A supplier of machine drives sells its own servo drivers and wants a 3 kW AC servo motor to go with them, made under contract and sold under its name. The buyers build feeders, small machine tools and packaging lines. They bolt the motor to a gearbox or a belt drive, in places with splash, dust and no room for a fan. The driver must know the shaft's angle at switch-on, and that angle's zero must survive a repair. The vertical axes have brakes of their own.

It is a mid-priced product: cost matters, but a motor that fails stops a line.

The maker is an ordinary motor works with winding, machining, grinding, pressing and assembly, and regular suppliers of castings, forgings, extrusions, mouldings, sheet metal, electronics, plating and standard parts.

| Subject | Target or limit |
|---|---|
| Volume | 10,000 a year |
| Output | 14.3 N m at 2,000 rpm; 30 N m for seconds |
| Driver | three phases, 220 V; 20 A continuous, 45 A for seconds; 5 V and an RS-485 pair for the angle |
| Mounting | flange 130 square; pilot 110 h7, 5 high; four 9 mm holes on a 145 circle, for M8 cap screws from the motor's side |
| Shaft end | 22 h6, ending 55 mm from the mounting face, key 8 × 7 × 36, M6 thread in the end |
| Plugs | four-pin YD28 pattern; seven-pin, screws on a 20 mm square |
| Shaft load | 700 N radial at the key's middle; 300 N axial, either way |
| Bearing life | 20,000 h at rated speed and these loads |
| Length behind the mounting face | 240 mm at most |
| Width | no wider than the flange |
| Height above the shaft's axis, dust caps on | 130 mm at most |
| Mass | 16 kg at most |
| Surroundings | air to 40 °C, no fan; IP65 with plugs mated; gearbox oil at the shaft |

The designer's answer:

**How much motor fits behind a 130 flange**

3,000 W at 2,000 rpm is 14.3 N m. The mounting screws limit the diameter. They sit 72.5 mm from the axis, and a 13 mm head leaves 1.3 mm to a barrel of 64.7 mm radius. So the barrel is 129.5 mm, and a 120 mm stator core leaves it a wall of about 4 mm at the core's rear end, and 3 mm where the power receptacle's seat is milled.

An induction rotor would need no magnets, but it makes heat in the rotor, where only the shaft and the air gap carry it off. With no fan I choose permanent magnets. The rotor is 72 mm over its magnets and 112 mm long. Rated torque then asks for 14,300 / (2 × π × 36² × 112) = 0.016 N/mm² of shear at its surface, a reasonable level for a motor cooled by still air.

Overlapping windings run smoothly, but I reckon their end turns at 25 mm per end. Coils wound round single teeth need about 12 mm. The difference of some 26 mm would take my 218 mm length past 240. So there are twelve slots and ten poles, with one coil per tooth.

Each coil has 31 turns of 1.25 mm wire. Two coils in series, and two such pairs in parallel, make a phase. At 17 A each wire carries 8.5 A, or 6.9 A/mm². I estimate 14.5 N m at 17 A and 30 N m at 37 A, both inside the driver's limits. The back-EMF between lines that goes with that torque is about 3,040 W / (1.73 × 17 A) = 103 V, so 220 V leaves room; the inductive drop at 37 A is still to be worked out.

Twelve slots and ten poles cog every 6 degrees. I split the magnets into two rows set 3 degrees apart, so that the main cogging cancels. One rotor lamination does both rows: its key tab stands 1.5 degrees off a pole, and the second pack is turned over. The rotor laminations are stamped from the discs that the stator's 74 mm bore leaves. The running gap is 0.7 mm.

The rotor's laminations and magnets weigh 2.4 kg and can sit 0.03 mm off the shaft's axis, which puts the rotor 72 g mm out of balance. So the balance rings have holes 8 mm wide, for about 0.4 g of putty each. Five neighbours in both rings correct some 60 g mm, where 4 mm holes would correct only 15. The 12 left put the 3.8 kg rotor's centre of mass 0.003 mm off the axis; the usual grade, G 2.5, allows 0.012 mm at 2,000 rpm. The gap under the tabs and the magnets' scatter have yet to be added.

**One casting from the pilot to the rear**

An extruded tube with two end plates is the obvious housing. It puts a joint between the stator and the flange, exactly where heat and shaft load pass into the machine, and it needs one more seal. I cast flange and barrel in one piece. In iron, the castings (about 2.2 kg in aluminium, by estimate) would gain 3.7 kg against a limit of 16 kg, and would carry heat only about a third as well. So it is aluminium A356.

The side ribs are 14 mm wide and carry screws. Sections that thick turn porous in a pressure die, so I pour the housing in a gravity die over a sand core, with 1.2 mm of stock for machining. The rear shield, encoder cover and power boss have thin walls and suit pressure die casting in A380. At 10,000 a year, both kinds of die pay.

The stator is shrunk in by 0.1 mm on two 20 mm lands. Aluminium grows faster than steel, so the lands let go at around 100 to 110 °C. Between them I leave a 0.05 mm layer for epoxy, cured at 150 °C while the housing is wide; cooling then squeezes the core through the epoxy. Peak torque shears that layer with 30,000 / 60 / (π × 120 × 70) = 0.02 MPa.

**Shaft, bearings and the sensor's gap**

The radial load acts 51.8 mm ahead of the front bearing's middle, and the bearings stand 151.7 mm apart. The front one carries 700 × 203.5 / 151.7 = 940 N, the rear one 240 N.

I fix the rear bearing, a 6204, because the encoder sits next to it. With the front one fixed, the difference in growth between housing and shaft would shift a 1 mm sensor gap by about 0.1 mm. A steel retainer clamps the 6204's outer ring, and a shim and circlip hold its inner ring. The front 6206 floats under a 120 N wave washer. At worst the rear bearing sees 300 + 120 N axially. Its equivalent load is about 830 N, and (12,700 / 830)³ million turns is about 30,000 h. The front bearing lasts longer. Both are sealed, with C3 clearance and grease for 150 °C, since grease is likely to give out before steel.

The shaft is C45. At the keyway's inner end I count only an 18 mm core: 700 N × 18 mm bends it with 22 MPa, and 30 N m twists it with 26 MPa.

The shield's spigot is a 121 H7/h7 fit. At its loosest it lets the rotor sit 0.04 mm off centre, which the 0.7 mm gap tolerates.

**Angle and cables in a hot frame**

An optical disc is finer, but it dislikes oil mist, and common modules stop near 100 °C. I put a small magnet on the shaft's tail, facing a sensor chip on a round board. Board and plug need 125 °C parts. The board's three screws are unevenly spaced and the shield has a dowel, so both go back one way only, and the stored zero holds to within the play of screws and dowel: 0.2 mm at 18.5 and at 67 mm, or up to 0.8°.

The power receptacle stands on a boss of its own, a thin-walled box that suits a pressure die. The phase leads drop through a silicone grommet to a ring-shaped board that joins the twelve coils. Earth has its own M4 screw inside the boss.

For IP65, O-rings seal shield and cover with a 23 % squeeze, and flat gaskets are squeezed from 1 to 0.8 mm. A lip seal runs on a 28 mm track with its lip outward, against gearbox oil.

**Building it from the rear**

The stator is wound, wedged, soldered and impregnated, then set into the hot housing. The boss and receptacle follow, and their leads are soldered through the open rear. The rotor carries both bearings and the shield. It enters from behind, held between its centre holes against the magnets' pull; the 62 mm front bearing passes the 74 mm bore. The lip seal, sensor magnet, encoder board and cover follow; key, shaft sleeve and labels come last. For service the encoder is reached by four cover screws, and the rotor leaves with the shield once the key is out. The phase leads have no slack, so a new power receptacle means opening the motor and soldering. I accept that for leads that can't wander into the rotor.

**What is settled, and what heat leaves open**

- Output: 14.3 N m and 30 N m at 17 A and 37 A are estimates, to be tested. The 25 A contacts carry 37 A only for seconds; also to be tested.
- Mounting, shaft end and plugs: met, to the given sizes.
- Shaft load: met, with about 50 MPa combined at the keyway before notch effects; a notch factor of 3 makes it 150 MPa, and machined C45 stands about 200 MPa in fatigue.
- Bearing life: about 30,000 h by rolling fatigue, for 20,000 asked; grease life when hot is to be worked out with the bearing maker, then tested.
- Length 218 mm of 240, width 130 mm of 130, height 114 mm of 130: met.
- Mass: the parts as drawn add up to about 11.5 kg, and other motors of this frame suggest 13.7 kg; to be weighed.
- IP65: to be tested, but first the boss gasket must change from NBR, good to about 100 °C, to FKM; the O-rings need FKM too.
- Angle at switch-on: the magnet is magnetised across, so one reading gives the angle in the turn. 5 V and the RS-485 pair are wired; the chip and its circuit aren't in the model yet.
- Angle after repair: the parts locate one way only; repeatability is to be tested, and the buyer is still to be asked whether 0.8° will do. A new encoder board doesn't know the old zero. So all boards, the first ones included, are calibrated on one master, and each motor's offset is noted under its cover, to be stored in the new board.
- Cost: not costed; to be priced before release.
- 40 °C air without a fan: to be tested, and my main worry. Copper alone loses about 12 × 8.5² × 0.17 Ω = 150 W. With iron I expect some 230 W and a frame at 100 to 110 °C. That burns a hand, so the manual must demand a guard that lets air through, which the buyer has yet to agree to, and the heat test is to run with one on. At that heat the skin, some 0.12 m², sheds only about 110 W; how the rest leaves through the flange is to be worked out. The winding runs hotter still. Its wire is class F, good to 155 °C, and so are the slot liners, a PET film faced with aramid paper; plain PET would be good only to 130 °C. The nylon insulators and wedges need proof at 155 °C, and so does the connection board on the coils' ends, since common FR4 is good only to 130 °C. Protection of the winding from overheating is missed: it rests on the driver's current limit alone. The winding needs a sensor, read by the encoder board, so that the driver can cut the power. Its wires' way through the shield, which enters together with the rotor, and their connection to the board are to be worked out.

Release waits for the proof of the nylon parts and the connection board, and for the seals' new rubber, the encoder's circuit and the winding's sensor, which the model that follows doesn't have yet.

design.py (build123d, millimetres) builds the pieces and their assembly, and ends with product, the parts list, where each made piece names the folder of its shop programs. Its other words: bodies: what moves as one, the first standing still; joins: how the copies of a body hold; joints: a tree, each at 0 in the pose drawn; flexible: thin and springy; cables: drawn only; order: each copy with the way it comes from, and how far; show: about six seconds of the product at work; stands: false if it is held, hung or bolted down; mounted: what a wall, door or bench holds; in_place: wound, tied or threaded where it sits; yearly: how many are made in a year; spec: the ratings, loads, sizes and flows of such a product; drives: what moves each axis; tools: tool points with their payload; tolerances: datums, sizes and fits that matter, by piece. Part 1 of 2:

FILE: design.py
"""AC servo motor, 130 mm flange, 3 kW: 14.3 N m at 2000 rpm, twelve slots, ten poles, magnetic encoder.

Pieces on the shaft's line are drawn with Z along the shaft, the flange face at z = 0 and the connectors toward +Y.
"""

import math
from functools import cache

from build123d import *


# Flange of the 130 frame: pilot 110 h7, four M8 bolts on a circle of 145
FRAME = 130
FLANGE_T = 10.5
CORNER_D, CORNER_BLEND = 165, 8
BOLT_CIRCLE, BOLT_HOLE = 145, 9
PILOT_D, PILOT_H, PILOT_CHAMFER = 110, 5, 0.8
RECESS_D = 98
RECESS_Z = -6  # floor of the recess
NOSE_D, NOSE_Z = 52, 4.5  # the hub round the seal
WEBS, WEB_T, WEB_BLEND = 6, 2.4, 3

# Housing
STOCK, POUR_STOCK = 0.6, 1.2  # on machined faces of the die castings, and of the gravity-cast housing
LEAD_IN = 0.5
EDGE_BREAK = 0.4  # round the flange face, inside the pilot and at both mouths of the bolt holes
BODY_TAPER = 0.3  # toward the rear; it is no draft, for the die opens to all four sides
RAIL_DRAFT, FLANGE_DRAFT = 2, 1  # on the side ribs' flanks and the flange's back, along the way of the die's side halves
RIB_DRAFT = 2.5
BODY_END = -170
BARREL_D = 129.5
FLAT_W, EDGE_R = 83, 2.1
RAIL_Y, RAIL_W = 34.5, 14  # the side ribs
BODY_SCREW_X = 57.5
BODY_SCREWS = [(-BODY_SCREW_X, RAIL_Y), (RAIL_Y, BODY_SCREW_X), (BODY_SCREW_X, -RAIL_Y), (-RAIL_Y, -BODY_SCREW_X)]
BODY_TAP, BODY_DRILL = 13, 16  # depths
DOWEL_AT, DOWEL_D, DOWEL_L, DOWEL_DEEP = (BODY_SCREW_X, RAIL_Y), 3, 8, 5  # the shield, and so the encoder's zero, fits one way only
DOWEL_HOLE, DOWEL_HOLE_L = 3.2, 3.3  # in the shield
CORE_D = 116  # the bore as the sand core leaves it
REGISTER_D = 121  # for the rear shield
HUB_D, HUB_END = 72, -25.5  # round the front bearing
INNER_WEB_Z = -17
SEAT_Y, SEAT_Z, SEAT_W, SEAT_L, SEAT_R = 63, -150, 41, 48, 3.5  # the milled seat of the power boss, open to the rear
WINDOW_W, WINDOW_L, WINDOW_Z = 14, 6, -159  # way of the phase leads
GROMMET_RIM, GROMMET_HEAD, GROMMET_COLLAR, GROMMET_NECK, GROMMET_BEAD, GROMMET_PITCH = 1, 1.5, 4.5, 3.1, 0.5, 4

# Bearings (bore, outside, width), their rings and seals
FRONT_BEARING = (30, 62, 16)  # 6206, floating
REAR_BEARING, REAR_Z = (20, 47, 14), -162  # 6204, clamped next to the encoder, whose gap then stays under load and heat
FRONT_BALL, REAR_BALL = 9.5, 7.9
FRONT_JOURNAL, REAR_JOURNAL = FRONT_BEARING[0] + 0.01, REAR_BEARING[0] + 0.01  # k5; the outer rings slide into H7 seats
SHAFT_CLIP_T, SHAFT_GROOVE_D, SHAFT_GROOVE_W = 1.2, 19, 1.3  # DIN 471
SHIM_D, SHIM_T = 28, 0.5  # DIN 988, picked to fill the gap between inner ring and circlip
RETAINER_OD, RETAINER_ID, RETAINER_T = 68, 41, 3
RETAINER_SCREW_R, RETAINER_SCREWS, RETAINER_POST = 27.5, (0, 120, 240), 7
CLAMP_GAP = 0.2  # the outer ring stands this far out of its hub, so that the retainer squeezes it
WAVE_OD, WAVE_ID, WAVE_T, WAVE_HIGH, WAVE_Z = 61.6, 52.3, 0.7, 2.8, -6.5
WAVE_SQUEEZE = 0.2  # it is 5.5 high when free and presses with 120 N; drawn only this far into the bearing
SEAL = (28, 42, 7)
SEAL_STOP_D = 40.6
RELIEF_D, RELIEF_Z = 52, -4  # keeps the shoulder off the inner ring
REAR_RELIEF_D, REAR_RELIEF_Z = 41, -181  # likewise, with room for the circlip
CORD, GLAND_DEEP, GLAND_W = 1.5, 1.15, 2.1  # O-rings and their grooves
SPIGOT_L, COVER_PLAY = 5, 0.1
REGISTER_PLAY = 0.02  # the shield's spigot centres the rear bearing: 121 H7/h7, drawn in the middle of its band
FRONT_BACK = WAVE_Z - WAVE_HIGH - FRONT_BEARING[2]
REAR_BACK = REAR_Z - REAR_BEARING[2]

# Stator
SLOTS, POLES = 12, 10
SHEET, SHEETS = 0.5, 224
STACK, STACK_Z = SHEET * SHEETS, -30
STACK_END = STACK_Z - STACK
STATOR_D, STATOR_BORE = 120, 74
# The stack is shrunk in and bonded. Two lands centre it; between them, filled epoxy of class H is cured at 150 C, while the housing is wide.
# So the housing still squeezes the stack by 0.04 through that layer at 110 C, when the lands let go; 30 N m shears it with 0.02 MPa.
SHRINK, SHRINK_LAND, BOND_T = 0.1, 20, 0.05
BOND_D = STATOR_D + SHRINK + 2 * BOND_T
TOOTH_W, SHOE_X, YOKE_X, SLOT_GAP, SLOT_R = 10, 39, 53.5, 3.4, 0.8
NEEDLE_LANE = 3  # stays free down the middle of each slot for the winding needle, which is 2.5 wide
NOTCH_W, NOTCH_DEEP = 3, 0.8  # clocks the stack in the winder and in the fixture that sets it into the housing
PEG_X, PEG_D, PEG_L = 55.5, 2.5, 3
LINER_T, LINER_PLAY, LINER_PROUD, LINER_LIP = 0.25, 0.02, 2.5, 3.6
LINED = LINER_T + 2 * LINER_PLAY  # from the steel to what lies on the liner
WEDGE_T, WEDGE_SHY, WEDGE_PROUD = 0.8, 0.6, 10  # its head stops short of the liner's folds; its ends part the end turns
CROWN_H, CROWN_R = 4.5, 2
INSULATOR_T, INNER_WALL, OUTER_WALL = 1.4, (16.5, 9.5), (24, 11.5)  # the walls' width and height
BOARD_POST_D, BOARD_POST_H, BOARD_PEG_D, BOARD_PEG_L = 3.6, 14, 2, 4.5
TERMINAL_Y, TERMINAL_D, TERMINAL_L, TERMINAL_DEEP, TERMINAL_FIT = 5.5, 1.5, 10.5, 4.5, 0.06
TERMINALS = [(PEG_X, -TERMINAL_Y), (PEG_X, TERMINAL_Y)]  # a coil's start and finish
TURNS, WIRE_D = 31, 1.25  # 38 mm2 of copper in a half slot of 109; 14.5 N m at 17 A and 30 N m at 37 A, with warm magnets
LEAD_D, SIGNAL_WIRE_D = 2.6, 1.1  # 2.5 mm2 leads and 0.2 mm2 encoder wires over their FEP insulation
PITCH = 360 / SLOTS
TEETH = [PITCH / 2 + k * PITCH for k in range(SLOTS)]
RING_OD, RING_ID, BOARD_T = 116, 76, 1.6  # the connection board
RING_Z = STACK_END - BOARD_POST_H
LEAD_PAD_Y, LEAD_PAD_PITCH, LEAD_HOLE, TERMINAL_HOLE, BOARD_PEG_HOLE = 41.5, 7, 2.4, 1.8, 2.2
PHASES = (1, 0, -1)  # the sides on which U, V and W lie, straight under the window

# Rotor
ROTOR_SEAT_D, ROTOR_PLAY, CORE_R = 36, 0.06, 32
SKEW = 3  # between the two rows of magnets
TAB_W, TAB_H, TAB_PLAY = 5, 2, 0.1
TAB_FLOOR = ROTOR_SEAT_D / 2 - TAB_H - 0.3
STOP_W, STOP_H = 1.4, 1  # the ribs between the magnets
MAGNET_T, MAGNET_EDGE, GLUE = 4, 1.4, 0.03
WRAP_T = 0.3
BALANCE_D, BALANCE_T, BALANCE_CIRCLE, BALANCE_HOLE, BALANCE_HOLES = 63, 3, 50, 8, 10
PRESS = 0.03
BALANCE_BORE = ROTOR_SEAT_D - 2 * PRESS

# Shaft end of the 130 frame: 22 h6 x 55; it takes the key of the next shaft size, DIN 6885 A 8 x 7 x 36
SHAFT_D, SHAFT_END = 22, 55
SHOULDER_Z = 6.5
KEY_W, KEY_H, KEY_L, KEY_DEEP = 8, 7, 36, 4
KEY_FIT = 0.03  # P9
KEY_Z = SHAFT_END - 2.5 - KEY_L / 2
KEY_ANGLE = 142
END_TAP, END_DRILL = 20, 25  # M6
COLLAR_D, NECK_D, TAIL_D, TAIL_Z = 40, 26, 14, -185
CENTRES = (8, 7)  # mouths of the 60 degree centre holes
SEAT_END = STACK_END - BALANCE_T - 1.5
SLEEVE_T, SLEEVE_D, FLARE_D, FLARE_Z, SLEEVE_HOLE = 1.2, 24.6, 38, (7, 13), 9
SLEEVE_STRETCH = 0.4  # of its grip ring, twice what the moulding scatters

# Rear shield
SHIELD_T, CAST_DRAFT = 5, 1.5
SHIELD_BACK = BODY_END - SHIELD_T
DECK_D, DECK_Z = 76, -184  # carries the encoder cover
REAR_HUB_D, DISH_D, DISH_Z = 54.5, 67, -180.5
SHIELD_WEB_Z = -167.5
TAIL_HOLE = 18
SPOT_D, SPOT_DEEP = 6, 0.3  # under the heads of the retainer's screws

# Encoder
HOLDER_L, HOLDER_PIN_D, HOLDER_PIN_L, HOLDER_PLAY = 9, 6, 8, 0.04
SENSOR_MAGNET = (8, 3)
SENSOR_GAP, SENSOR_H = 1, 1.2
ENCODER_D, ENCODER_SCREW_R, ENCODER_SCREWS = 45, 18.5, (75, 210, 330)  # uneven, so that the board fits one way only
ENCODER_Z = TAIL_Z - HOLDER_L - SENSOR_GAP - SENSOR_H
TOWER_OD, TOWER_ID, TOWER_LIP, POST_D = 48, 41, 1.2, 7
PLUG_Y, PLUG_PINS, PLUG_PITCH, PLUG_OFFSET = -10, 5, 2, 0.55  # the PH pattern; its pins stand off its middle

# Encoder cover
COVER_D, COVER_END, COVER_WALL, COVER_DRAFT = 73, -218, 3, 1
COVER_BORE = 68
FIN_W, FIN_H, FIN_PITCH = 2.8, 2, 18
EAR_X, EAR_Y, EAR_D, EAR_T = 28, 33.5, 7, 4
EARS = [(sx * EAR_X, sy * EAR_Y) for sx, sy in ((1, 1), (-1, 1), (-1, -1), (1, -1))]
PAD_W, PAD_Y, PAD_END = 26.5, 46, -212
PAD_HOLE = 20

# Power boss and receptacle (YD28 pattern: flange 38, screws 30 apart)
POWER_Z, POWER_PITCH = -149, 30
GASKET_T, GASKET_GAP = 1, 0.8  # all three flat gaskets, free and squeezed
BOSS_W, BOSS_H, BOSS_R = 38.5, 25.5, 3.5
FOOT_OUT, FOOT_H = 3, 7
BOSS_WALL, BOSS_FLOOR, COLUMN, ROOM_DRAFT = 2.5, 3.4, 3.3, 2
SOLE_W, SOLE_R = 32, 3  # under the floor: stops the gasket's squeeze and earths the boss
PEG_HOLE, BOSS_PEG = 3.2, (3, 2.5)
BOSS_PEGS = [(side * 12, 1) for side in (1, -1)]
BOSS_SCREWS = [(x, y + side * 5.5) for x, y in BOSS_PEGS for side in (1, -1)]  # inside the gasket and behind the stack
POWER_TAP, POWER_DRILL, POWER_NECK = 7, 9, 28
POWER_FLANGE, POWER_FLANGE_T, POWER_SHELL_D, POWER_SHELL_H = 38, 4, 34.5, 22.5
POWER_MOUTH, POWER_INSERT_D, POWER_PIN_R, POWER_CUP_D = 30, 24, 6.4, 3.6
CUP_SLEEVE_T, CUP_SLEEVE_L = 0.3, 6
LID_D, LID_T, STRAP_W, PULL_TAB = 38.5, 1.5, 9, 28
BOSS_Y = SEAT_Y + GASKET_GAP
POWER_Y = BOSS_Y + BOSS_H + GASKET_GAP

# Encoder receptacle (seven pins, flange 26, screws 20 apart)
SIGNAL_Z, SIGNAL_PITCH = -198.5, 20
SIGNAL_FLANGE, SIGNAL_FLANGE_T, SIGNAL_SHELL_D, SIGNAL_SHELL_H = 26, 2.2, 18, 13.5
SIGNAL_INSERT_D, SIGNAL_PIN_R = 11, 3.2
CAP_D, CAP_Z, STUD_D, STUD_H, TETHER_D = 22, (7, 15), 6.5, 6.5, 2.6
FLUTES, FLUTE_W, FLUTE_DEEP = 5, 8.5, 0.7  # the cap's grip
SIGNAL_Y = PAD_Y + GASKET_GAP
REAR_SHELL, CUP_L = 5, 4  # of both receptacles, under their flanges

# Labels
FILM = 0.15
PLATE_W, PLATE_L, PLATE_Z = 50, 30, -110
WARNING_SIDE, WARNING_Z = 14, -88.5

# Earth stud on the floor of the power boss
EARTH_AT, EARTH_POST, EARTH_H = (-7, -11.5), 8, 6.5
M4_WASHER = (4.1, 7.6, 0.9)  # DIN 127 B
LUG_T, LUG_L, LUG_TUBE = 1.6, 14, 4.2

UP = (Align.CENTER, Align.CENTER, Align.MIN)
DOWN = (Align.CENTER, Align.CENTER, Align.MAX)


def tan(degrees):
    return math.tan(math.radians(degrees))


def polar(radius, degrees):
    return radius * math.cos(math.radians(degrees)), radius * math.sin(math.radians(degrees))


def square(pitch):
    return [(sx * pitch / 2, sy * pitch / 2) for sx, sy in ((1, 1), (-1, 1), (-1, -1), (1, -1))]


def rounded_outline(points, plane=Plane.XY):
    """A closed outline through (x, y) or (x, y, corner radius)."""
    with BuildSketch(plane) as outline:
        with BuildLine():
            Polyline(*[p[:2] for p in points], close=True)
        make_face()
        for radius in sorted({p[2] for p in points if len(p) > 2}):
            corners = [p[:2] for p in points if p[2:] == (radius,)]
            fillet([v for v in outline.vertices() if any(math.dist((v.X, v.Y), c) < 1e-5 for c in corners)], radius)
    return outline.sketch


def half_section(points):
    """The outline (radius, z) of a round piece or cut."""
    return rounded_outline(points, Plane.XZ)


def drafted(sketch, length, angle):
    """The sketch drawn along Z; it narrows by the angle on its way, or widens if that is negative."""
    way = Vector(0, 0, math.copysign(1, length))
    with BuildPart() as prism:
        extrude(sketch, amount=abs(length), dir=way)
        draft(prism.faces().filter_by(Plane.XY, reverse=True), Plane(sketch.faces()[0].center(), z_dir=way), angle)
    return prism.part


def drilled(d, depth, thread=0, thread_depth=0):
    """A blind hole down from z = 0 with its drill point, and its thread at the major diameter."""
    mouth = [(thread / 2, 0), (thread / 2, -thread_depth), (d / 2, -thread_depth)] if thread else [(d / 2, 0)]
    with BuildPart() as hole:
        revolve(half_section([(0, 0), *mouth, (d / 2, -depth), (0, -depth - d / 2 * tan(20))]), Axis.Z)
    return hole.part


def webs(inner, outer, top, length, first=0):
    """The radial ribs of a casting, from their crest at z = top."""
    with BuildSketch(Plane.XY.offset(top)) as crests:
        with Locations(((inner + outer) / 2, 0)):
            Rectangle(outer - inner, WEB_T)
    with BuildPart() as web:
        add(drafted(crests.sketch, length, -RIB_DRAFT))
        fillet([e for e in web.edges().filter_by(Axis.X) if abs(e.center().Z - top) < 1e-5], WEB_T / 3)
    return [web.part.rotate(Axis.Z, first + k * 360 / WEBS) for k in range(WEBS)]


def spider():
    """The hub round the seal with the ribs of the recess, which blend into it."""
    with BuildSketch(Plane.XY.offset(NOSE_Z)) as crests:
        Circle(NOSE_D / 2)
        with PolarLocations(0, WEBS):
            Rectangle(RECESS_D / 2 + 2, WEB_T, align=(Align.MIN, Align.CENTER))
        fillet([v for v in crests.vertices() if abs(math.hypot(v.X, v.Y) - NOSE_D / 2) < 1e-4], WEB_BLEND)
    with BuildPart() as hub:
        add(drafted(crests.sketch, RECESS_Z - NOSE_Z - 1, -RIB_DRAFT))
        fillet([e for e in hub.faces().sort_by(Axis.Z)[-1].edges() if math.hypot(e.center().X, e.center().Y) < RECESS_D / 2], WEB_T / 3)
    return hub.part


def upright(y, z):
    """A place on top of the motor: Z up, Y toward the rear."""
    return Location((0, y, z), (-90, 0, 0))


def rearward(x, y, z):
    """A place on a face that looks to the rear: Z toward the rear, Y up."""
    return Location((x, y, z), (0, 180, 0))


def skin_loss(z):
    """How far the housing's taper has drawn its skin in at z."""
    return (POUR_STOCK - z) * tan(BODY_TAPER)


def body_outline(z):
    """The barrel with its two flats and four side ribs."""
    loss = skin_loss(z)
    with BuildSketch(Plane.XY.offset(z)) as outline:
        Circle(BARREL_D / 2 - loss)
        Rectangle(FLAT_W - 2 * loss, FRAME - 2 * loss)
        with Locations((0, RAIL_Y), (0, -RAIL_Y)):
            tip, half = FRAME / 2 - loss, RAIL_W / 2 - loss
            root = half + tip * tan(RAIL_DRAFT)
            Polygon((tip, half), (0, root), (-tip, half), (-tip, -half), (0, -root), (tip, -half), align=None)
        corners = [v for v in outline.vertices() if abs(v.Y) > 1]
        roots = [v for v in corners if abs(math.hypot(v.X, v.Y) - BARREL_D / 2 + loss) < 1e-4]
        fillet([v for v in corners if v not in roots], EDGE_R - loss)
        fillet(roots, 0.5 + loss)
    return outline.sketch


def flange_outline(z):
    """The square with its corners cut off and blended."""
    with BuildSketch(Plane.XY.offset(z)) as outline:
        Rectangle(FRAME, FRAME)
        Circle(CORNER_D / 2, mode=Mode.INTERSECT)
        fillet(outline.vertices(), CORNER_BLEND)
    return outline.sketch


def flange_back(x):
    """The z of the flange's back, which is drafted toward both sides."""
    return -FLANGE_T - (FRAME / 2 - abs(x)) * tan(FLANGE_DRAFT)


# ---------------------------------------------------------------- castings


@cache
def housing_casting():
    """Flange and body in one casting, with stock on the faces that are machined; its ribs are too thick for a pressure die."""
    stock = POUR_STOCK
    pilot, nose, seal, relief, bearing = PILOT_D / 2 + stock, NOSE_D / 2, SEAL_STOP_D / 2 - stock, RELIEF_D / 2 - stock, FRONT_BEARING[1] / 2 - stock
    with BuildPart() as casting:
        add(drafted(flange_outline(stock), -2 * FLANGE_T, BODY_TAPER))
        back = [(x, flange_back(x)) for x in (-FRAME, 0, FRAME)]
        extrude(rounded_outline([*back, (FRAME, BODY_END), (-FRAME, BODY_END)], Plane.XZ), amount=FRAME, both=True, mode=Mode.SUBTRACT)
        add(drafted(body_outline(stock), BODY_END - 2 * stock, BODY_TAPER))
        with Locations((0, 0, stock)):
            Cone(pilot + 0.2, pilot, PILOT_H, align=UP)
        recess = [(0, PILOT_H + stock), (RECESS_D / 2, PILOT_H + stock), (RECESS_D / 2 - 0.6, RECESS_Z, 1.5), (HUB_D / 2 + 1, RECESS_Z, 1.5),
                  (HUB_D / 2 - 3, -1, 3), (nose - 1, 0.5), (0, 0.5)]
        revolve(half_section(recess), Axis.Z, mode=Mode.SUBTRACT)
        add(spider())
        core = [(0, NOSE_Z), (seal + 0.6, NOSE_Z), (seal, RELIEF_Z - stock), (relief - 0.2, RELIEF_Z - stock), (relief, WAVE_Z - stock), (bearing - 0.7, WAVE_Z - stock),
                (bearing + 0.1, HUB_END - stock), (HUB_D / 2, HUB_END - stock), (HUB_D / 2 + 0.7, -FLANGE_T, 1.5), (CORE_D / 2, -FLANGE_T, 1.5),
                (CORE_D / 2, BODY_END - stock), (0, BODY_END - stock)]
        revolve(half_section(core), Axis.Z, mode=Mode.SUBTRACT)
        add(webs(HUB_D / 2 - 1, CORE_D / 2 + 1, INNER_WEB_Z, -INNER_WEB_Z - FLANGE_T + 1, 180 / WEBS))  # between the outer ones
    return casting.part


# What the lathe leaves of the housing, as (radius, z) in the order of the cut
FLANGE_CUT = [(RECESS_D / 2 - 1, PILOT_H), (PILOT_D / 2 - PILOT_CHAMFER, PILOT_H), (PILOT_D / 2, PILOT_H - PILOT_CHAMFER), (PILOT_D / 2, 0), (CORNER_D / 2 + 1, 0)]
SEAL_CUT = [(SEAL[1] / 2 + 0.3, NOSE_Z), (SEAL[1] / 2, NOSE_Z - 0.8), (SEAL[1] / 2, NOSE_Z - SEAL[2]), (SEAL_STOP_D / 2, NOSE_Z - SEAL[2]), (SEAL_STOP_D / 2, RELIEF_Z)]
STATOR_CUT = [(REGISTER_D / 2 + 0.4, BODY_END), (REGISTER_D / 2, BODY_END + 1), (REGISTER_D / 2, STACK_END - 3), (STATOR_D / 2, STACK_END - 1),
              (STATOR_D / 2, STACK_END + SHRINK_LAND), (BOND_D / 2, STACK_END + SHRINK_LAND + 1), (BOND_D / 2, STACK_Z - SHRINK_LAND - 1), (STATOR_D / 2, STACK_Z - SHRINK_LAND),
              (STATOR_D / 2, STACK_Z), (CORE_D / 2 - 1, STACK_Z)]
BEARING_CUT = [(HUB_D / 2 + 1, HUB_END), (FRONT_BEARING[1] / 2 + LEAD_IN, HUB_END), (FRONT_BEARING[1] / 2, HUB_END + LEAD_IN), (FRONT_BEARING[1] / 2, WAVE_Z),
               (RELIEF_D / 2, WAVE_Z), (RELIEF_D / 2, RELIEF_Z), (SEAL_STOP_D / 2 - 1, RELIEF_Z)]
RIM_R = RECESS_D / 2 - 0.1  # where the drafted recess meets the pilot's face
RIM_CUT = [(RIM_R + EDGE_BREAK, PILOT_H), (RIM_R, PILOT_H - EDGE_BREAK)]
BOLTS = [polar(BOLT_CIRCLE / 2, 45 + 90 * k) for k in range(4)]
BOLT_BACK = flange_back(BOLTS[0][0])


def make_housing():
    with BuildPart() as housing:
        add(housing_casting())
        revolve(half_section([*FLANGE_CUT, (FLANGE_CUT[-1][0], PILOT_H + 2), (FLANGE_CUT[0][0], PILOT_H + 2)]), Axis.Z, mode=Mode.SUBTRACT)
        revolve(half_section([(0, NOSE_Z), *SEAL_CUT, (0, RELIEF_Z)]), Axis.Z, mode=Mode.SUBTRACT)
        revolve(half_section([(0, BODY_END - 2), (FRAME, BODY_END - 2), (FRAME, BODY_END), *STATOR_CUT, (0, STACK_Z)]), Axis.Z, mode=Mode.SUBTRACT)
        revolve(half_section([(0, HUB_END - 2), (BEARING_CUT[0][0], HUB_END - 2), *BEARING_CUT, (0, RELIEF_Z)]), Axis.Z, mode=Mode.SUBTRACT)
        revolve(half_section([(RIM_R, PILOT_H), *RIM_CUT]), Axis.Z, mode=Mode.SUBTRACT)
        chamfer(housing.faces().filter_by(Plane.XY).filter_by_position(Axis.Z, -0.1, 0.1).sort_by(SortBy.AREA)[-1].outer_wire().edges(), EDGE_BREAK)
        with Locations(*BOLTS):
            CounterSinkHole(BOLT_HOLE / 2, BOLT_HOLE / 2 + EDGE_BREAK, FLANGE_T + 1, 90)
            with Locations((0, 0, BOLT_BACK + EDGE_BREAK)):
                Cone(BOLT_HOLE / 2 + 2 * EDGE_BREAK, BOLT_HOLE / 2, 2 * EDGE_BREAK, align=DOWN, mode=Mode.SUBTRACT)
        with Locations(*[rearward(x, y, BODY_END) for x, y in BODY_SCREWS]):
            add(drilled(4.2, BODY_DRILL, 5, BODY_TAP), mode=Mode.SUBTRACT)
        with Locations(rearward(*DOWEL_AT, BODY_END)):
            add(drilled(DOWEL_D - 0.2, DOWEL_DEEP + 1.5, DOWEL_D, DOWEL_DEEP), mode=Mode.SUBTRACT)
        with BuildSketch(Plane(upright(SEAT_Y, SEAT_Z))):
            RectangleRounded(SEAT_W, SEAT_L, SEAT_R)
        extrude(amount=2, mode=Mode.SUBTRACT)
        with BuildSketch(Plane(upright(SEAT_Y, WINDOW_Z))):
            SlotOverall(WINDOW_W, WINDOW_L)
        with BuildSketch(Plane(upright(SEAT_Y, POWER_Z))):
            with Locations(*BOSS_SCREWS):
                Circle(3 / 2)
            with Locations(*BOSS_PEGS):
                Circle(PEG_HOLE / 2)
        extrude(amount=-8, mode=Mode.SUBTRACT)
    return housing.part


def outward(points):
    """Places at these points, with X away from the axis."""
    return [Location((x, y, 0), (0, 0, math.degrees(math.atan2(y, x)))) for x, y in points]


def ears(z):
    """The four screw ears of the cover."""
    reach = math.hypot(EAR_X, EAR_Y)
    with BuildSketch(Plane.XY.offset(z)) as outline:
        with Locations(*outward(EARS)):
            r, flank, root = EAR_D / 2, 32, COVER_D / 2 - 3 - reach
            foot = (r - root * math.sin(math.radians(flank))) / math.cos(math.radians(flank))
            add(rounded_outline([(root, -foot), (r / math.sin(math.radians(flank)), 0, r), (root, foot)]))
    return outline.sketch


TOWER_Z = ENCODER_Z - TOWER_LIP
REAR_HUB_Z = REAR_Z - CLAMP_GAP
RETAINER_HOLES = [polar(RETAINER_SCREW_R, a) for a in RETAINER_SCREWS]


@cache
def shield_casting():
    """The rear shield with its bearing hub inside, and the cover's deck and the encoder's tower outside."""
    spigot, rim, bearing = REGISTER_D / 2 + STOCK, COVER_BORE / 2 + STOCK, REAR_BEARING[1] / 2 - STOCK
    inside, face, deck = BODY_END + SPIGOT_L + STOCK, BODY_END + STOCK, DECK_Z - STOCK
    with BuildPart() as casting:
        add(drafted(body_outline(face), -SHIELD_T - STOCK, CAST_DRAFT))
        with BuildSketch(Plane.XY.offset(deck)) as top:
            Circle(DECK_D / 2)
            with Locations(*outward(EARS)), Locations((-EAR_D / 2, 0)):
                SlotCenterToCenter(EAR_D, EAR_D)
        add(drafted(top.sketch, SHIELD_BACK - deck + 1, -CAST_DRAFT))
        revolve(half_section([(0, deck), (rim + 0.2, deck), (rim, deck - SPIGOT_L), (0, deck - SPIGOT_L)]), Axis.Z)
        revolve(half_section([(0, deck - SPIGOT_L), (rim - 3.6, deck - SPIGOT_L), (rim - 4, DECK_Z, 1), (0, DECK_Z)]), Axis.Z, mode=Mode.SUBTRACT)
        revolve(half_section([(TOWER_ID / 2 - 0.7, DECK_Z + 1), (TOWER_OD / 2 + 0.4, DECK_Z + 1), (TOWER_OD / 2, TOWER_Z - STOCK), (TOWER_ID / 2, TOWER_Z - STOCK)]), Axis.Z)
        with Locations(*[(*polar(ENCODER_SCREW_R, a), ENCODER_Z - STOCK) for a in ENCODER_SCREWS]):
            Cone(POST_D / 2, POST_D / 2 + 0.5, DECK_Z + 1 - ENCODER_Z + STOCK, align=UP)
        revolve(half_section([(0, face), (spigot + 0.2, face), (spigot, inside), (0, inside)]), Axis.Z)
        with Locations((0, 0, inside)):
            Cone(REAR_HUB_D / 2 - 0.1, REAR_HUB_D / 2 - 0.3, REAR_HUB_Z + STOCK - inside, align=UP)
        dish = [(REAR_HUB_D / 2 - 0.1, inside), (spigot - 5, inside), (spigot - 5.3, BODY_END - 1, 1.5), (DISH_D / 2 + 0.5, BODY_END - 1, 1.5),
                (DISH_D / 2, DISH_Z, 1.5), (REAR_HUB_D / 2 + 0.7, DISH_Z, 1.5)]
        revolve(half_section(dish), Axis.Z, mode=Mode.SUBTRACT)
        add(webs(REAR_HUB_D / 2 - 1, DISH_D / 2 + 1.5, SHIELD_WEB_Z, DISH_Z - SHIELD_WEB_Z - 1))
        add(webs(REAR_HUB_D / 2 - 1, spigot - 4, SHIELD_WEB_Z, BODY_END - SHIELD_WEB_Z - 2))
        with Locations(*[(x, y, REAR_HUB_Z + STOCK) for x, y in RETAINER_HOLES]):
            Cone(RETAINER_POST / 2 + 0.5, RETAINER_POST / 2, REAR_HUB_Z - DISH_Z + 2 * STOCK, align=DOWN)
        relief = REAR_RELIEF_D / 2 - STOCK
        core = [(0, REAR_HUB_Z + STOCK), (bearing + 0.1, REAR_HUB_Z + STOCK), (bearing - 0.6, REAR_BACK + STOCK), (relief + 0.1, REAR_BACK + STOCK), (relief - 0.3, REAR_RELIEF_Z + STOCK),
                (TAIL_HOLE / 2 - 0.4, REAR_RELIEF_Z + STOCK), (TAIL_HOLE / 2 - 0.8, DECK_Z), (0, DECK_Z)]
        revolve(half_section(core), Axis.Z, mode=Mode.SUBTRACT)
    return casting.part


def spigot_cut(d, play, z, way):
    """A spigot that stands on the face at z and points that way: its end, lead-in and flank."""
    r, end = (d - play) / 2, z + way * SPIGOT_L
    return [(r - 6, end), (r - LEAD_IN, end), (r, end - way * LEAD_IN), (r, z)]


SHIELD_CUT = [*spigot_cut(REGISTER_D, REGISTER_PLAY, BODY_END, 1), (FRAME * 0.6, BODY_END)]
REAR_BEARING_CUT = [(RETAINER_SCREW_R + RETAINER_POST / 2 + 1, REAR_HUB_Z), (REAR_BEARING[1] / 2 + LEAD_IN, REAR_HUB_Z), (REAR_BEARING[1] / 2, REAR_HUB_Z - LEAD_IN),
                    (REAR_BEARING[1] / 2, REAR_BACK), (REAR_RELIEF_D / 2, REAR_BACK), (REAR_RELIEF_D / 2, REAR_RELIEF_Z), (TAIL_HOLE / 2, REAR_RELIEF_Z), (TAIL_HOLE / 2, DECK_Z)]
DECK_CUT = [*spigot_cut(COVER_BORE, COVER_PLAY, DECK_Z, -1), (DECK_D / 2 + 12, DECK_Z)]
TOWER_CUT = [(TOWER_OD / 2 + 1, TOWER_Z), (ENCODER_D / 2 + 0.4, TOWER_Z), (ENCODER_D / 2 + 0.1, TOWER_Z + 0.3), (ENCODER_D / 2 + 0.1, ENCODER_Z), (ENCODER_SCREW_R - POST_D / 2 - 1, ENCODER_Z)]
SHIELD_RING_Z, COVER_RING_Z = BODY_END + SPIGOT_L / 2 - 0.2, DECK_Z - SPIGOT_L / 2 + 0.2  # middles of the O-ring grooves


def make_rear_shield():
    with BuildPart() as shield:
        add(shield_casting())
        for cut, clear in ((SHIELD_CUT, BODY_END + SPIGOT_L + 1), (DECK_CUT, DECK_Z - SPIGOT_L - 1), (TOWER_CUT, TOWER_Z - 1)):
            revolve(half_section([*cut, (cut[-1][0], clear), (cut[0][0], clear)]), Axis.Z, mode=Mode.SUBTRACT)
        revolve(half_section([(0, REAR_HUB_Z + 1), (REAR_BEARING_CUT[0][0], REAR_HUB_Z + 1), *REAR_BEARING_CUT, (0, DECK_Z)]), Axis.Z, mode=Mode.SUBTRACT)
        for d, z in ((REGISTER_D, SHIELD_RING_Z), (COVER_BORE, COVER_RING_Z)):
            with BuildSketch(Plane.XZ):
                with Locations((d / 2, z)):
                    Rectangle(2 * GLAND_DEEP, GLAND_W)
            revolve(axis=Axis.Z, mode=Mode.SUBTRACT)
        with Locations(*[(x, y, BODY_END) for x, y in BODY_SCREWS]):
            Cylinder(5.5 / 2, SHIELD_T, align=DOWN, mode=Mode.SUBTRACT)
        with Locations(*[rearward(x, y, DECK_Z) for x, y in EARS], *[rearward(*polar(ENCODER_SCREW_R, a), ENCODER_Z) for a in ENCODER_SCREWS]):
            add(drilled(2.5, 10, 3, 8), mode=Mode.SUBTRACT)
        with Locations(*[rearward(x, y, DECK_Z + SPOT_DEEP) for x, y in RETAINER_HOLES]):
            Cylinder(SPOT_D / 2, SPIGOT_L, align=UP, mode=Mode.SUBTRACT)
            Cylinder(3.4 / 2, REAR_Z - DECK_Z, align=DOWN, mode=Mode.SUBTRACT)
        with Locations((*DOWEL_AT, BODY_END)):
            add(drilled(DOWEL_HOLE, DOWEL_HOLE_L), mode=Mode.SUBTRACT)
    return shield.part


def make_bearing_retainer():
    """Three screws from under the encoder cover draw it onto the rear bearing's outer ring."""
    with BuildPart() as retainer:
        with BuildSketch():
            Circle(RETAINER_OD / 2)
            Circle(RETAINER_ID / 2, mode=Mode.SUBTRACT)
            with Locations(*RETAINER_HOLES):
                Circle(3 / 2, mode=Mode.SUBTRACT)
        extrude(amount=RETAINER_T)
    return retainer.part


COVER_ROOM = [(0, DECK_Z + STOCK), (COVER_BORE / 2 - 0.3, DECK_Z + STOCK), (COVER_D / 2 - COVER_WALL - 0.7, COVER_END + COVER_WALL, 2), (0, COVER_END + COVER_WALL)]


def pad_core():
    """The side core that hollows the pad."""
    with BuildPart() as core:
        with Locations(upright(COVER_D / 2 - COVER_WALL - 3, SIGNAL_Z)):
            Cone(PAD_HOLE / 2 - 1, PAD_HOLE / 2 + 0.9, PAD_Y, align=UP)
    return core.part


@cache
def cover_casting():
    """A finned cup with four ears and a pad for the encoder receptacle."""
    mouth = DECK_Z + STOCK
    inner = COVER_D / 2 - COVER_WALL
    with BuildPart() as fin:
        with BuildSketch(Plane.XY.offset(COVER_END + 0.3)) as tip:
            SlotOverall(2 * FIN_H, FIN_W)
        add(drafted(tip.sketch, mouth - COVER_END - 0.3, -COVER_DRAFT))
        fillet(fin.faces().sort_by(Axis.Z)[0].edges(), 1)
    with BuildPart() as casting:
        revolve(half_section([(0, COVER_END), (COVER_D / 2, COVER_END, 1), (COVER_D / 2 + (mouth - COVER_END) * tan(COVER_DRAFT), mouth), (0, mouth)]), Axis.Z)
        with PolarLocations(COVER_D / 2, 360 // FIN_PITCH - 3, 90 + 2 * FIN_PITCH, 360 - 3 * FIN_PITCH):
            add(fin.part)
        with BuildSketch(Plane.XY.offset(PAD_END)) as pad:
            with Locations((0, PAD_Y + 0.3)):
                RectangleRounded(PAD_W, PAD_Y - inner + 6, 0.5, align=(Align.CENTER, Align.MAX))
        add(drafted(pad.sketch, mouth - PAD_END, -COVER_DRAFT))
        for ear in ears(DECK_Z - EAR_T).faces():
            add(drafted(ear, EAR_T + STOCK, -CAST_DRAFT))
        revolve(half_section(COVER_ROOM), Axis.Z, mode=Mode.SUBTRACT)
        add(pad_core(), mode=Mode.SUBTRACT)
    return casting.part


COVER_CUT = [(DECK_D / 2 + 13, DECK_Z), (COVER_BORE / 2 + 0.4, DECK_Z), (COVER_BORE / 2, DECK_Z - 1), (COVER_BORE / 2, DECK_Z - SPIGOT_L - 0.5), (COVER_BORE / 2 - 1.5, DECK_Z - SPIGOT_L - 2)]


def make_encoder_cover():
    with BuildPart() as cover:
        add(cover_casting())
        revolve(half_section([(0, DECK_Z + 1), (COVER_CUT[0][0], DECK_Z + 1), *COVER_CUT, (0, COVER_CUT[-1][1])]), Axis.Z, mode=Mode.SUBTRACT)
        with Locations(*[(x, y, DECK_Z) for x, y in EARS]):
            Cylinder(3.4 / 2, EAR_T, align=DOWN, mode=Mode.SUBTRACT)
        with Locations(upright(PAD_Y, SIGNAL_Z)):
            Box(2 * PAD_W, 2 * PAD_W, 2, align=UP, mode=Mode.SUBTRACT)
            Cylinder(PAD_HOLE / 2, PAD_Y / 2, align=DOWN, mode=Mode.SUBTRACT)
            with Locations(*square(SIGNAL_PITCH)):
                add(drilled(2.05, 8, 2.5, 6), mode=Mode.SUBTRACT)
    return cover.part


def boss_outline(z):
    """The power boss at height z: it tapers upward, and its front (-Y) runs out into a foot."""
    half = BOSS_W / 2 + (BOSS_H - z) * tan(CAST_DRAFT)
    foot = FOOT_OUT * min(max((FOOT_H - z) / (FOOT_H - 1.5), 0), 1)
    r = BOSS_R + half - BOSS_W / 2
    return rounded_outline([(half, half, r), (-half, half, r), (-half, -half - foot, r + foot / 2), (half, -half - foot, r + foot / 2)], Plane.XY.offset(z))


def sole_outline(grow=0.0):
    half, r = SOLE_W / 2 + grow, SOLE_R + grow
    return [(half, half, r), (-half, half, r), (-half, -half - FOOT_OUT, r), (half, -half - FOOT_OUT, r)]


@cache
def boss_room():
    """The hollow of the boss, open at the top between four screw columns, with the earth post and the holes through its floor."""
    half = BOSS_W / 2 - BOSS_WALL
    with BuildSketch(Plane.XY.offset(BOSS_H)) as room:
        Rectangle(2 * half, 2 * half)
        with Locations(*square(POWER_PITCH + 2 * COLUMN)):
            RectangleRounded(4 * COLUMN, 4 * COLUMN, COLUMN, mode=Mode.SUBTRACT)
        fillet([v for v in room.vertices() if max(abs(v.X), abs(v.Y)) > half - 1e-4], 1.6)
    with BuildSketch(Plane.XY.offset(BOSS_FLOOR)) as window:
        with Locations((0, POWER_Z - WINDOW_Z)):
            SlotOverall(WINDOW_W + 2 * GROMMET_RIM + 1, WINDOW_L + 2 * GROMMET_RIM + 1)
    with BuildSketch(Plane.XY.offset(EARTH_H)) as post:
        with Locations(EARTH_AT), Locations((0, -EARTH_POST / 2)):
            SlotCenterToCenter(EARTH_POST, EARTH_POST, rotation=90)
    with BuildPart() as core:
        add(drafted(room.sketch, BOSS_FLOOR - BOSS_H, ROOM_DRAFT))
        fillet(core.faces().sort_by(Axis.Z)[0].edges(), 0.5)
        add(drafted(post.sketch, -EARTH_H, -ROOM_DRAFT), mode=Mode.SUBTRACT)
        add(drafted(window.sketch, -BOSS_FLOOR - GASKET_GAP, ROOM_DRAFT))
        with Locations(*[(x, y, BOSS_FLOOR) for x, y in BOSS_SCREWS]):
            Cone(3.3 / 2, 3.6 / 2, BOSS_FLOOR + GASKET_GAP, align=DOWN)
    return core.part


@cache
def boss_casting():
    with BuildPart() as casting:
        loft([boss_outline(z) for z in (0, 1.5, FOOT_H, BOSS_H)], ruled=True)
        add(drafted(rounded_outline(sole_outline()), -GASKET_GAP, ROOM_DRAFT))
        add(boss_room(), mode=Mode.SUBTRACT)
        with Locations(*[(x, y, -GASKET_GAP) for x, y in BOSS_PEGS]):
            Cone(BOSS_PEG[0] / 2 - 0.2, BOSS_PEG[0] / 2, BOSS_PEG[1], align=DOWN)
    return casting.part


def make_power_boss():
    with BuildPart() as boss:
        add(boss_casting())
        with Locations(*[(x, y, BOSS_H) for x, y in square(POWER_PITCH)]):
            add(drilled(2.5, POWER_DRILL, 3, POWER_TAP), mode=Mode.SUBTRACT)
        with Locations((*EARTH_AT, EARTH_H)):
            Cylinder(4 / 2, EARTH_H + GASKET_GAP, align=DOWN, mode=Mode.SUBTRACT)
    return boss.part


GASKET_HALF = BOSS_W / 2 + 0.5
GASKET_OUTLINE = [(GASKET_HALF, GASKET_HALF, 4), (-GASKET_HALF, GASKET_HALF, 4), (-GASKET_HALF, -GASKET_HALF - FOOT_OUT, 5.5), (GASKET_HALF, -GASKET_HALF - FOOT_OUT, 5.5)]
GASKET_WINDOW = sole_outline(0.5)  # the squeezed rubber spreads into the gap


def make_boss_gasket():
    with BuildPart() as gasket:
        with BuildSketch():
            add(rounded_outline(GASKET_OUTLINE))
            add(rounded_outline(GASKET_WINDOW), mode=Mode.SUBTRACT)
        extrude(amount=GASKET_T)
    return gasket.part


def grommet_outline(grow, z):
    with BuildSketch(Plane.XY.offset(z)) as outline:
        SlotOverall(WINDOW_W + 2 * grow, WINDOW_L + 2 * grow)
    return outline.sketch


def make_lead_grommet():
    """Lines the housing's window and the boss's floor, and grips each phase lead; its head lies on z = 0, and its bead snaps in under the wall."""
    with BuildPart() as grommet:
        extrude(grommet_outline(GROMMET_RIM, 0), amount=GROMMET_COLLAR)
        extrude(grommet_outline(0, GROMMET_HEAD), amount=GROMMET_COLLAR, mode=Mode.SUBTRACT)
        extrude(grommet_outline(0, 0), amount=-GROMMET_NECK)
        extrude(grommet_outline(GROMMET_BEAD, -GROMMET_NECK), amount=-2 * GROMMET_BEAD)
        chamfer(grommet.faces().sort_by(Axis.Z)[0].edges(), 1.4 * GROMMET_BEAD)
        with Locations(*[(side * GROMMET_PITCH, 0) for side in PHASES]):
            Hole(LEAD_D / 2)
    return grommet.part


# ---------------------------------------------------------------- stator


def turn(point, degrees):
    c, s = polar(1, degrees)
    return (point[0] * c - point[1] * s, point[0] * s + point[1] * c, *point[2:])


def slot_outline(inset=0.0, lip=None):
    """A slot that lies along +X, between the teeth at half a pitch to either side; with a lip, the line of its liner."""
    shoe, flank, yoke, r = SHOE_X + inset, -TOOTH_W / 2 - inset, YOKE_X - inset, SLOT_R - inset + (LINER_PLAY if inset else 0)
    side = [turn(p, PITCH / 2) for p in ((shoe, flank, r), (yoke, flank, r))]
    if lip:
        side.insert(0, turn((shoe, -TOOTH_W / 2 - lip), PITCH / 2))
    else:
        mouth = (shoe - SLOT_GAP / 2 * math.sin(math.radians(PITCH / 2))) / math.cos(math.radians(PITCH / 2))
        side = [(STATOR_BORE / 2 - 1.5, SLOT_GAP / 2), (mouth, SLOT_GAP / 2, 0.3), *side]
    return [*side, (yoke / math.cos(math.radians(PITCH / 2)), 0, r), *[(p[0], -p[1], *p[2:]) for p in reversed(side)]]


NOTCH = [turn((STATOR_D / 2 - NOTCH_DEEP + depth, side * NOTCH_W / 2, 0.3), TEETH[0]) for depth, side in ((0, -1), (2, -1), (2, 1), (0, 1))]


def make_stator_lamination():
    with BuildPart() as lamination:
        with BuildSketch():
            Circle((STATOR_D + SHRINK) / 2)
            Circle(STATOR_BORE / 2, mode=Mode.SUBTRACT)
            with PolarLocations(0, SLOTS):
                add(rounded_outline(slot_outline()), mode=Mode.SUBTRACT)
            with PolarLocations(PEG_X, SLOTS, PITCH / 2):
                Circle(PEG_D / 2, mode=Mode.SUBTRACT)  # for the stacking pins, then the insulators' pegs
            add(rounded_outline(NOTCH), mode=Mode.SUBTRACT)
        extrude(amount=SHEET)
    return lamination.part


LINER_SECTION = slot_outline(LINER_PLAY, LINER_LIP) + slot_outline(LINER_PLAY + LINER_T, LINER_LIP)[::-1]
LINER_L = STACK + 2 * LINER_PROUD


def make_slot_liner():
    """Lines one slot, and stands proud of the stack at both ends; folded from a flat blank."""
    with BuildPart() as liner:
        extrude(rounded_outline(LINER_SECTION), amount=LINER_L, dir=(0, 0, 1))
    return liner.part


def wedge_outline():
    """A T that lies along +X: its head on both lips of the liner, its stem down the needle's lane."""
    seat, edge, floor = SHOE_X + LINED, -TOOTH_W / 2 - LINED - WEDGE_SHY, YOKE_X - LINED - 0.3
    c, s = polar(1, PITCH / 2)
    side = [*(turn((x, edge), PITCH / 2) for x in (seat, seat + WEDGE_T)), *(((x - s * WEDGE_T / 2) / c, WEDGE_T / 2) for x in (seat + WEDGE_T, floor))]
    return [(seat / c, 0), *side, *[(x, -y) for x, y in reversed(side)]]


WEDGE_L = STACK + 2 * WEDGE_PROUD


def make_slot_wedge():
    """Pushed in after winding: it shuts the slot's mouth and parts the two coils."""
    with BuildPart() as wedge:
        extrude(rounded_outline(wedge_outline()), amount=WEDGE_L, dir=(0, 0, 1))
    return wedge.part


def crown_pocket():
    with BuildSketch() as pocket:
        with Locations(((SHOE_X + YOKE_X) / 2, 0)):
            RectangleRounded(YOKE_X - SHOE_X - 0.4, TOOTH_W - 2 * INSULATOR_T - 0.6, 0.8)
    return drafted(pocket.sketch, CROWN_H - INSULATOR_T - 0.2, 8)


def make_tooth_insulator():
    """Stands on the end of a tooth that lies along +X: a crown for the wire between two walls, sockets for two terminals, and a post for the board."""
    t = INSULATOR_T
    with BuildPart() as insulator:
        with BuildSketch(Plane.YZ.offset(SHOE_X - t / 2)):
            half = TOOTH_W / 2
            add(rounded_outline([(-half, 0), (half, 0), (half - 0.05, CROWN_H, CROWN_R), (0.05 - half, CROWN_H, CROWN_R)]))
        extrude(amount=YOKE_X - SHOE_X + t)
        add(crown_pocket(), mode=Mode.SUBTRACT)
        for x, (width, height) in ((SHOE_X - t / 2, INNER_WALL), (YOKE_X + t / 2, OUTER_WALL)):
            with BuildSketch() as wall:
                with Locations((x, 0)):
                    RectangleRounded(t, width, 0.5)
            add(drafted(wall.sketch, height, 0.6))
        for y, height in ((0, BOARD_POST_H), *((y, OUTER_WALL[1]) for _, y in TERMINALS)):
            with BuildSketch() as post:
                with Locations((PEG_X, y)):
                    Circle(BOARD_POST_D / 2)
            add(drafted(post.sketch, height, 0.6))
        with Locations(*[(x, y, OUTER_WALL[1]) for x, y in TERMINALS]):
            Cylinder((TERMINAL_D - TERMINAL_FIT) / 2, TERMINAL_DEEP, align=DOWN, mode=Mode.SUBTRACT)
        with Locations((PEG_X, 0)):
            Cone(PEG_D / 2 - 0.2, PEG_D / 2 - 0.08, PEG_L, align=DOWN)
        with Locations((PEG_X, 0, BOARD_POST_H)):  # its point finds the board before the terminals do
            Cone(BOARD_PEG_D / 2, BOARD_PEG_D / 2 - 0.05, BOARD_PEG_L - 1.5, align=UP)
        with Locations((PEG_X, 0, BOARD_POST_H + BOARD_PEG_L)):
            Cone(BOARD_PEG_D / 2 - 0.05, 0.4, 1.5, align=DOWN)
    return insulator.part


def make_coil_terminal():
    """Pointed, for the board to drop over it."""
    r = TERMINAL_D / 2
    with BuildPart() as pin:
        revolve(half_section([(0, 0), (r - 0.2, 0), (r, 0.4), (r, TERMINAL_L - 1.2), (0.15, TERMINAL_L), (0, TERMINAL_L)]), Axis.Z)
    return pin.part


def make_coil():
    """Needle-wound round a tooth that lies along +X, from the stack's rear face at z = 0; the needle wraps each end round its terminal."""
    # Wire and resin are drawn as one body
    inner, outer = SHOE_X + LINED + WEDGE_T + 0.05, YOKE_X - LINED - 0.4
    window = (TOOTH_W + 2 * LINED, STACK + 2 * CROWN_H, CROWN_R)
    over = -(OUTER_WALL[1] + BOARD_POST_H) / 2
    with BuildPart() as coil:
        sections = []
        for x in (inner, outer):
            build = x * tan(PITCH / 2) - NEEDLE_LANE / 2 / math.cos(math.radians(PITCH / 2)) - window[0] / 2
            with BuildSketch(Plane.YZ.offset(x), mode=Mode.PRIVATE) as section:
                with Locations((0, STACK / 2)):
                    RectangleRounded(window[0] + 2 * build, window[1] + 2 * build, window[2] + build)
            sections.append(section.sketch)
        loft(sections, ruled=True)
        with BuildSketch(Plane.YZ):
            with Locations((0, STACK / 2)):
                RectangleRounded(*window)
        extrude(amount=YOKE_X, mode=Mode.SUBTRACT)
        for x, y in TERMINALS:
            with BuildLine() as end:
                FilletPolyline((outer - 2, y, -CROWN_H - 2), (outer - 2, y, over), (x - TERMINAL_D, y, over), radius=WIRE_D)
            with BuildSketch(Plane.XY.offset(-CROWN_H - 2)):
                with Locations((outer - 2, y)):
                    Circle(WIRE_D / 2)
            sweep(path=end.line)
            with Locations((x, y, over - 0.9 * WIRE_D)):
                add(ring(TERMINAL_D + 2 * WIRE_D, TERMINAL_D + 0.04, 1.8 * WIRE_D))
    return coil.part


# The connection board is drawn from its rear face's side: x is mirrored
COIL_HOLES = [[turn((x, -y), 180 - a) for x, y in TERMINALS] for a in TEETH]
LEAD_HOLES = [(-side * LEAD_PAD_PITCH, LEAD_PAD_Y) for side in PHASES]
PEG_HOLES = [polar(PEG_X, a) for a in TEETH]

def make_connection_board():
    with BuildPart() as board:
        with BuildSketch():
            Circle(RING_OD / 2)
            Circle(RING_ID / 2, mode=Mode.SUBTRACT)
            with Locations(*[p for pair in COIL_HOLES for p in pair]):
                Circle(TERMINAL_HOLE / 2, mode=Mode.SUBTRACT)
            with Locations(*LEAD_HOLES):
                Circle(LEAD_HOLE / 2, mode=Mode.SUBTRACT)
            with Locations(*PEG_HOLES):
                Circle(BOARD_PEG_HOLE / 2, mode=Mode.SUBTRACT)
        extrude(amount=BOARD_T)
    return board.part


# ---------------------------------------------------------------- rotor

SHAFT_GROOVE_Z = REAR_BACK - SHIM_T - SHAFT_CLIP_T


def shaft_steps(steps, way):
    """The outline (radius, z) of steps (diameter, z where it begins, lead-in), from one end of the shaft inward."""
    points = []
    for k, (d, z, lead) in enumerate(steps):
        if k:
            points.append((steps[k - 1][0] / 2, z))
        points += [(d / 2 - lead * (1 if lead <= LEAD_IN else tan(30)), z), (d / 2, z - way * lead)]
    return points


FRONT_STEPS = [(SHAFT_D, SHAFT_END, LEAD_IN), (SEAL[0], SHOULDER_Z, 1.5), (FRONT_JOURNAL, NOSE_Z - SEAL[2], LEAD_IN), (COLLAR_D, FRONT_BACK, 0.3)]
REAR_STEPS = [(TAIL_D, TAIL_Z, 0.3), (REAR_JOURNAL, SHAFT_GROOVE_Z - 2, LEAD_IN), (NECK_D, REAR_Z, 0.3), (ROTOR_SEAT_D, SEAT_END, 1), (COLLAR_D, STACK_Z + BALANCE_T, 0.3)]


def make_shaft():
    with BuildPart() as shaft:
        revolve(half_section([(0, SHAFT_END), *shaft_steps(FRONT_STEPS, 1), *shaft_steps(REAR_STEPS, -1)[::-1], (0, TAIL_Z)]), Axis.Z)
        with BuildSketch(Plane.XZ):
            with Locations((SHAFT_GROOVE_D / 2, SHAFT_GROOVE_Z)):
                Rectangle(2, SHAFT_GROOVE_W, align=Align.MIN)
        revolve(axis=Axis.Z, mode=Mode.SUBTRACT)
        with BuildSketch(Plane.YZ.offset(SHAFT_D / 2 - KEY_DEEP)):
            with Locations((0, KEY_Z)):
                SlotCenterToCenter(KEY_L - KEY_W, KEY_W - KEY_FIT, rotation=90)
        with BuildSketch(Plane.YZ.offset(TAB_FLOOR)):  # for the laminations' tabs
            with Locations((0, (STACK_Z + SEAT_END - TAB_W) / 2)):
                SlotCenterToCenter(STACK_Z - SEAT_END + TAB_W, TAB_W, rotation=90)
        extrude(amount=KEY_DEEP + 1, mode=Mode.SUBTRACT)
        with Locations((0, 0, SHAFT_END)):
            add(drilled(5, END_DRILL, 6, END_TAP), mode=Mode.SUBTRACT)
            Cone(2, CENTRES[0] / 2, (CENTRES[0] / 2 - 2) / tan(30), align=DOWN, mode=Mode.SUBTRACT)
        with Locations(rearward(0, 0, TAIL_Z)):
            add(drilled(HOLDER_PIN_D, HOLDER_PIN_L + 3), mode=Mode.SUBTRACT)
            Cone(2, CENTRES[1] / 2, (CENTRES[1] / 2 - 2) / tan(30), align=DOWN, mode=Mode.SUBTRACT)
    return shaft.part


POLE = 360 / POLES
STOPS = [SKEW / 2 + POLE / 2 + k * POLE for k in range(POLES)]  # the tab lies on +X, half the skew off a pole


def make_rotor_lamination():
    with BuildPart() as lamination:
        with BuildSketch():
            Circle(CORE_R)
            with PolarLocations(CORE_R, POLES, STOPS[0]):
                RectangleRounded(2 * STOP_H, STOP_W, 0.3)
            Circle((ROTOR_SEAT_D + ROTOR_PLAY) / 2, mode=Mode.SUBTRACT)
            with Locations((ROTOR_SEAT_D / 2, 0)):
                RectangleRounded(2 * TAB_H, TAB_W - TAB_PLAY, 0.3)
        extrude(amount=SHEET)
    return lamination.part


def make_rotor_magnet():
    """An arc magnet on +X, thick in the middle for a sinusoidal field."""
    under = CORE_R + GLUE
    edge = POLE / 2 - math.degrees((STOP_W / 2 + 0.1) / under)
    with BuildPart() as magnet:
        with BuildSketch():
            with BuildLine():
                ThreePointArc(polar(under, -edge), (under, 0), polar(under, edge))
                Line(polar(under, edge), polar(under + MAGNET_EDGE, edge))
                ThreePointArc(polar(under + MAGNET_EDGE, edge), (CORE_R + MAGNET_T, 0), polar(under + MAGNET_EDGE, -edge))
                Line(polar(under + MAGNET_EDGE, -edge), polar(under, -edge))
            make_face()
        extrude(amount=STACK / 2)
    return magnet.part


def ring(outside, inside, length):
    with BuildPart() as tube:
        with BuildSketch():
            Circle(outside / 2)
            Circle(inside / 2, mode=Mode.SUBTRACT)
        extrude(amount=length)
    return tube.part


def make_magnet_wrap():
    return ring(2 * (CORE_R + MAGNET_T + WRAP_T), 2 * (CORE_R + MAGNET_T) + 0.02, STACK)


def make_balance_ring():
    """Its holes take balancing putty."""
    bore = BALANCE_BORE / 2
    with BuildPart() as balance:
        revolve(half_section([(bore, 0), (BALANCE_D / 2, 0), (BALANCE_D / 2, BALANCE_T - 0.3), (BALANCE_D / 2 - 0.3, BALANCE_T), (bore + 0.3, BALANCE_T), (bore, BALANCE_T - 0.3)]), Axis.Z)
        with PolarLocations(BALANCE_CIRCLE / 2, BALANCE_HOLES):
            Cylinder(BALANCE_HOLE / 2, BALANCE_T, align=UP, mode=Mode.SUBTRACT)
    return balance.part


HOLDER_PIN, HOLDER_R, POCKET_R = (HOLDER_PIN_D - HOLDER_PLAY) / 2, TAIL_D / 2 - 1, SENSOR_MAGNET[0] / 2 + GLUE
HOLDER_OUTSIDE = [(HOLDER_PIN - 0.3, -HOLDER_PIN_L), (HOLDER_PIN, 0.8 - HOLDER_PIN_L), (HOLDER_PIN, 0), (HOLDER_R, 0), (HOLDER_R, HOLDER_L - 0.3)]
HOLDER_POCKET = [(POCKET_R + 0.3, HOLDER_L), (POCKET_R, HOLDER_L - 0.3), (POCKET_R, HOLDER_L - SENSOR_MAGNET[1])]


def make_magnet_holder():
    """Brass, so that the shaft doesn't draw the sensor magnet's field away."""
    with BuildPart() as holder:
        revolve(half_section([(0, -HOLDER_PIN_L), *HOLDER_OUTSIDE, (HOLDER_R - 0.3, HOLDER_L), *HOLDER_POCKET, (0, HOLDER_L - SENSOR_MAGNET[1])]), Axis.Z)
    return holder.part


def make_sensor_magnet():
    with BuildPart() as magnet:
        Cylinder(SENSOR_MAGNET[0] / 2, SENSOR_MAGNET[1], align=UP)
    return magnet.part


SLEEVE_END = SHAFT_END + SLEEVE_T


def sleeve_ridge(grow, end):
    """The channel over the key, or the ridge round it."""
    top = SHAFT_D / 2 - KEY_DEEP + KEY_H + 0.15 + grow
    with BuildSketch(Plane.XY.offset(end)) as ridge:
        with Locations((top, 0)):
            RectangleRounded(top / 2, KEY_W + 0.2 + 2 * grow, 0.2 + grow / 2, align=(Align.MAX, Align.CENTER))
    return drafted(ridge.sketch, FLARE_Z[0] - end, -0.5)


@cache
def sleeve_skin():
    root = SLEEVE_D / 2 + (SLEEVE_END - FLARE_Z[1]) * tan(1)
    with BuildPart() as skin:
        revolve(half_section([(0, SLEEVE_END), (SLEEVE_D / 2, SLEEVE_END, 1), (root, FLARE_Z[1], 2), (FLARE_D / 2, FLARE_Z[0] + 0.8), (FLARE_D / 2 + 0.02, FLARE_Z[0]), (0, FLARE_Z[0])]), Axis.Z)
        add(sleeve_ridge(SLEEVE_T - 0.1, SHAFT_END - 0.5))
    return skin.part


@cache
def sleeve_room():
    grip, mouth = (SHAFT_D - SLEEVE_STRETCH) / 2, SHAFT_D / 2 + 0.7
    with BuildPart() as room:
        revolve(half_section([(0, SHAFT_END), (grip, SHAFT_END), (grip, SHAFT_END - 2.8), (mouth, FLARE_Z[1] - 0.5, 2), (FLARE_D / 2 - 1.5, FLARE_Z[0]), (0, FLARE_Z[0])]), Axis.Z)
        add(sleeve_ridge(0, SHAFT_END - 0.5 - SLEEVE_T))
        with Locations((0, 0, SHAFT_END)):
            Cone(SLEEVE_HOLE / 2, SLEEVE_HOLE / 2 - 0.05, SLEEVE_T, align=UP)
    return room.part


def make_shaft_sleeve():
    with BuildPart() as sleeve:
        add(sleeve_skin())
        add(sleeve_room(), mode=Mode.SUBTRACT)
    return sleeve.part


# ---------------------------------------------------------------- encoder board and labels

ENCODER_HOLES = [polar(ENCODER_SCREW_R, a) for a in ENCODER_SCREWS]
PLUG_XS = [(k - (PLUG_PINS - 1) / 2) * PLUG_PITCH for k in range(PLUG_PINS)]


def make_encoder_board():
    """The bare board; its top, the sensor's side, faces the magnet."""
    with BuildPart() as board:
        with BuildSketch():
            Circle(ENCODER_D / 2)
            with Locations(*ENCODER_HOLES):
                Circle(3.2 / 2, mode=Mode.SUBTRACT)
            with Locations(*[(x, PLUG_Y + PLUG_OFFSET) for x in PLUG_XS]):
                Circle(0.75 / 2, mode=Mode.SUBTRACT)
        extrude(amount=BOARD_T)
    return board.part


PLATE_OUTLINE = [(sx * PLATE_W / 2, sy * PLATE_L / 2, 1) for sx, sy in square(2)]


def make_nameplate():
    with BuildPart() as plate:
        extrude(rounded_outline(PLATE_OUTLINE), amount=FILM)
    return plate.part
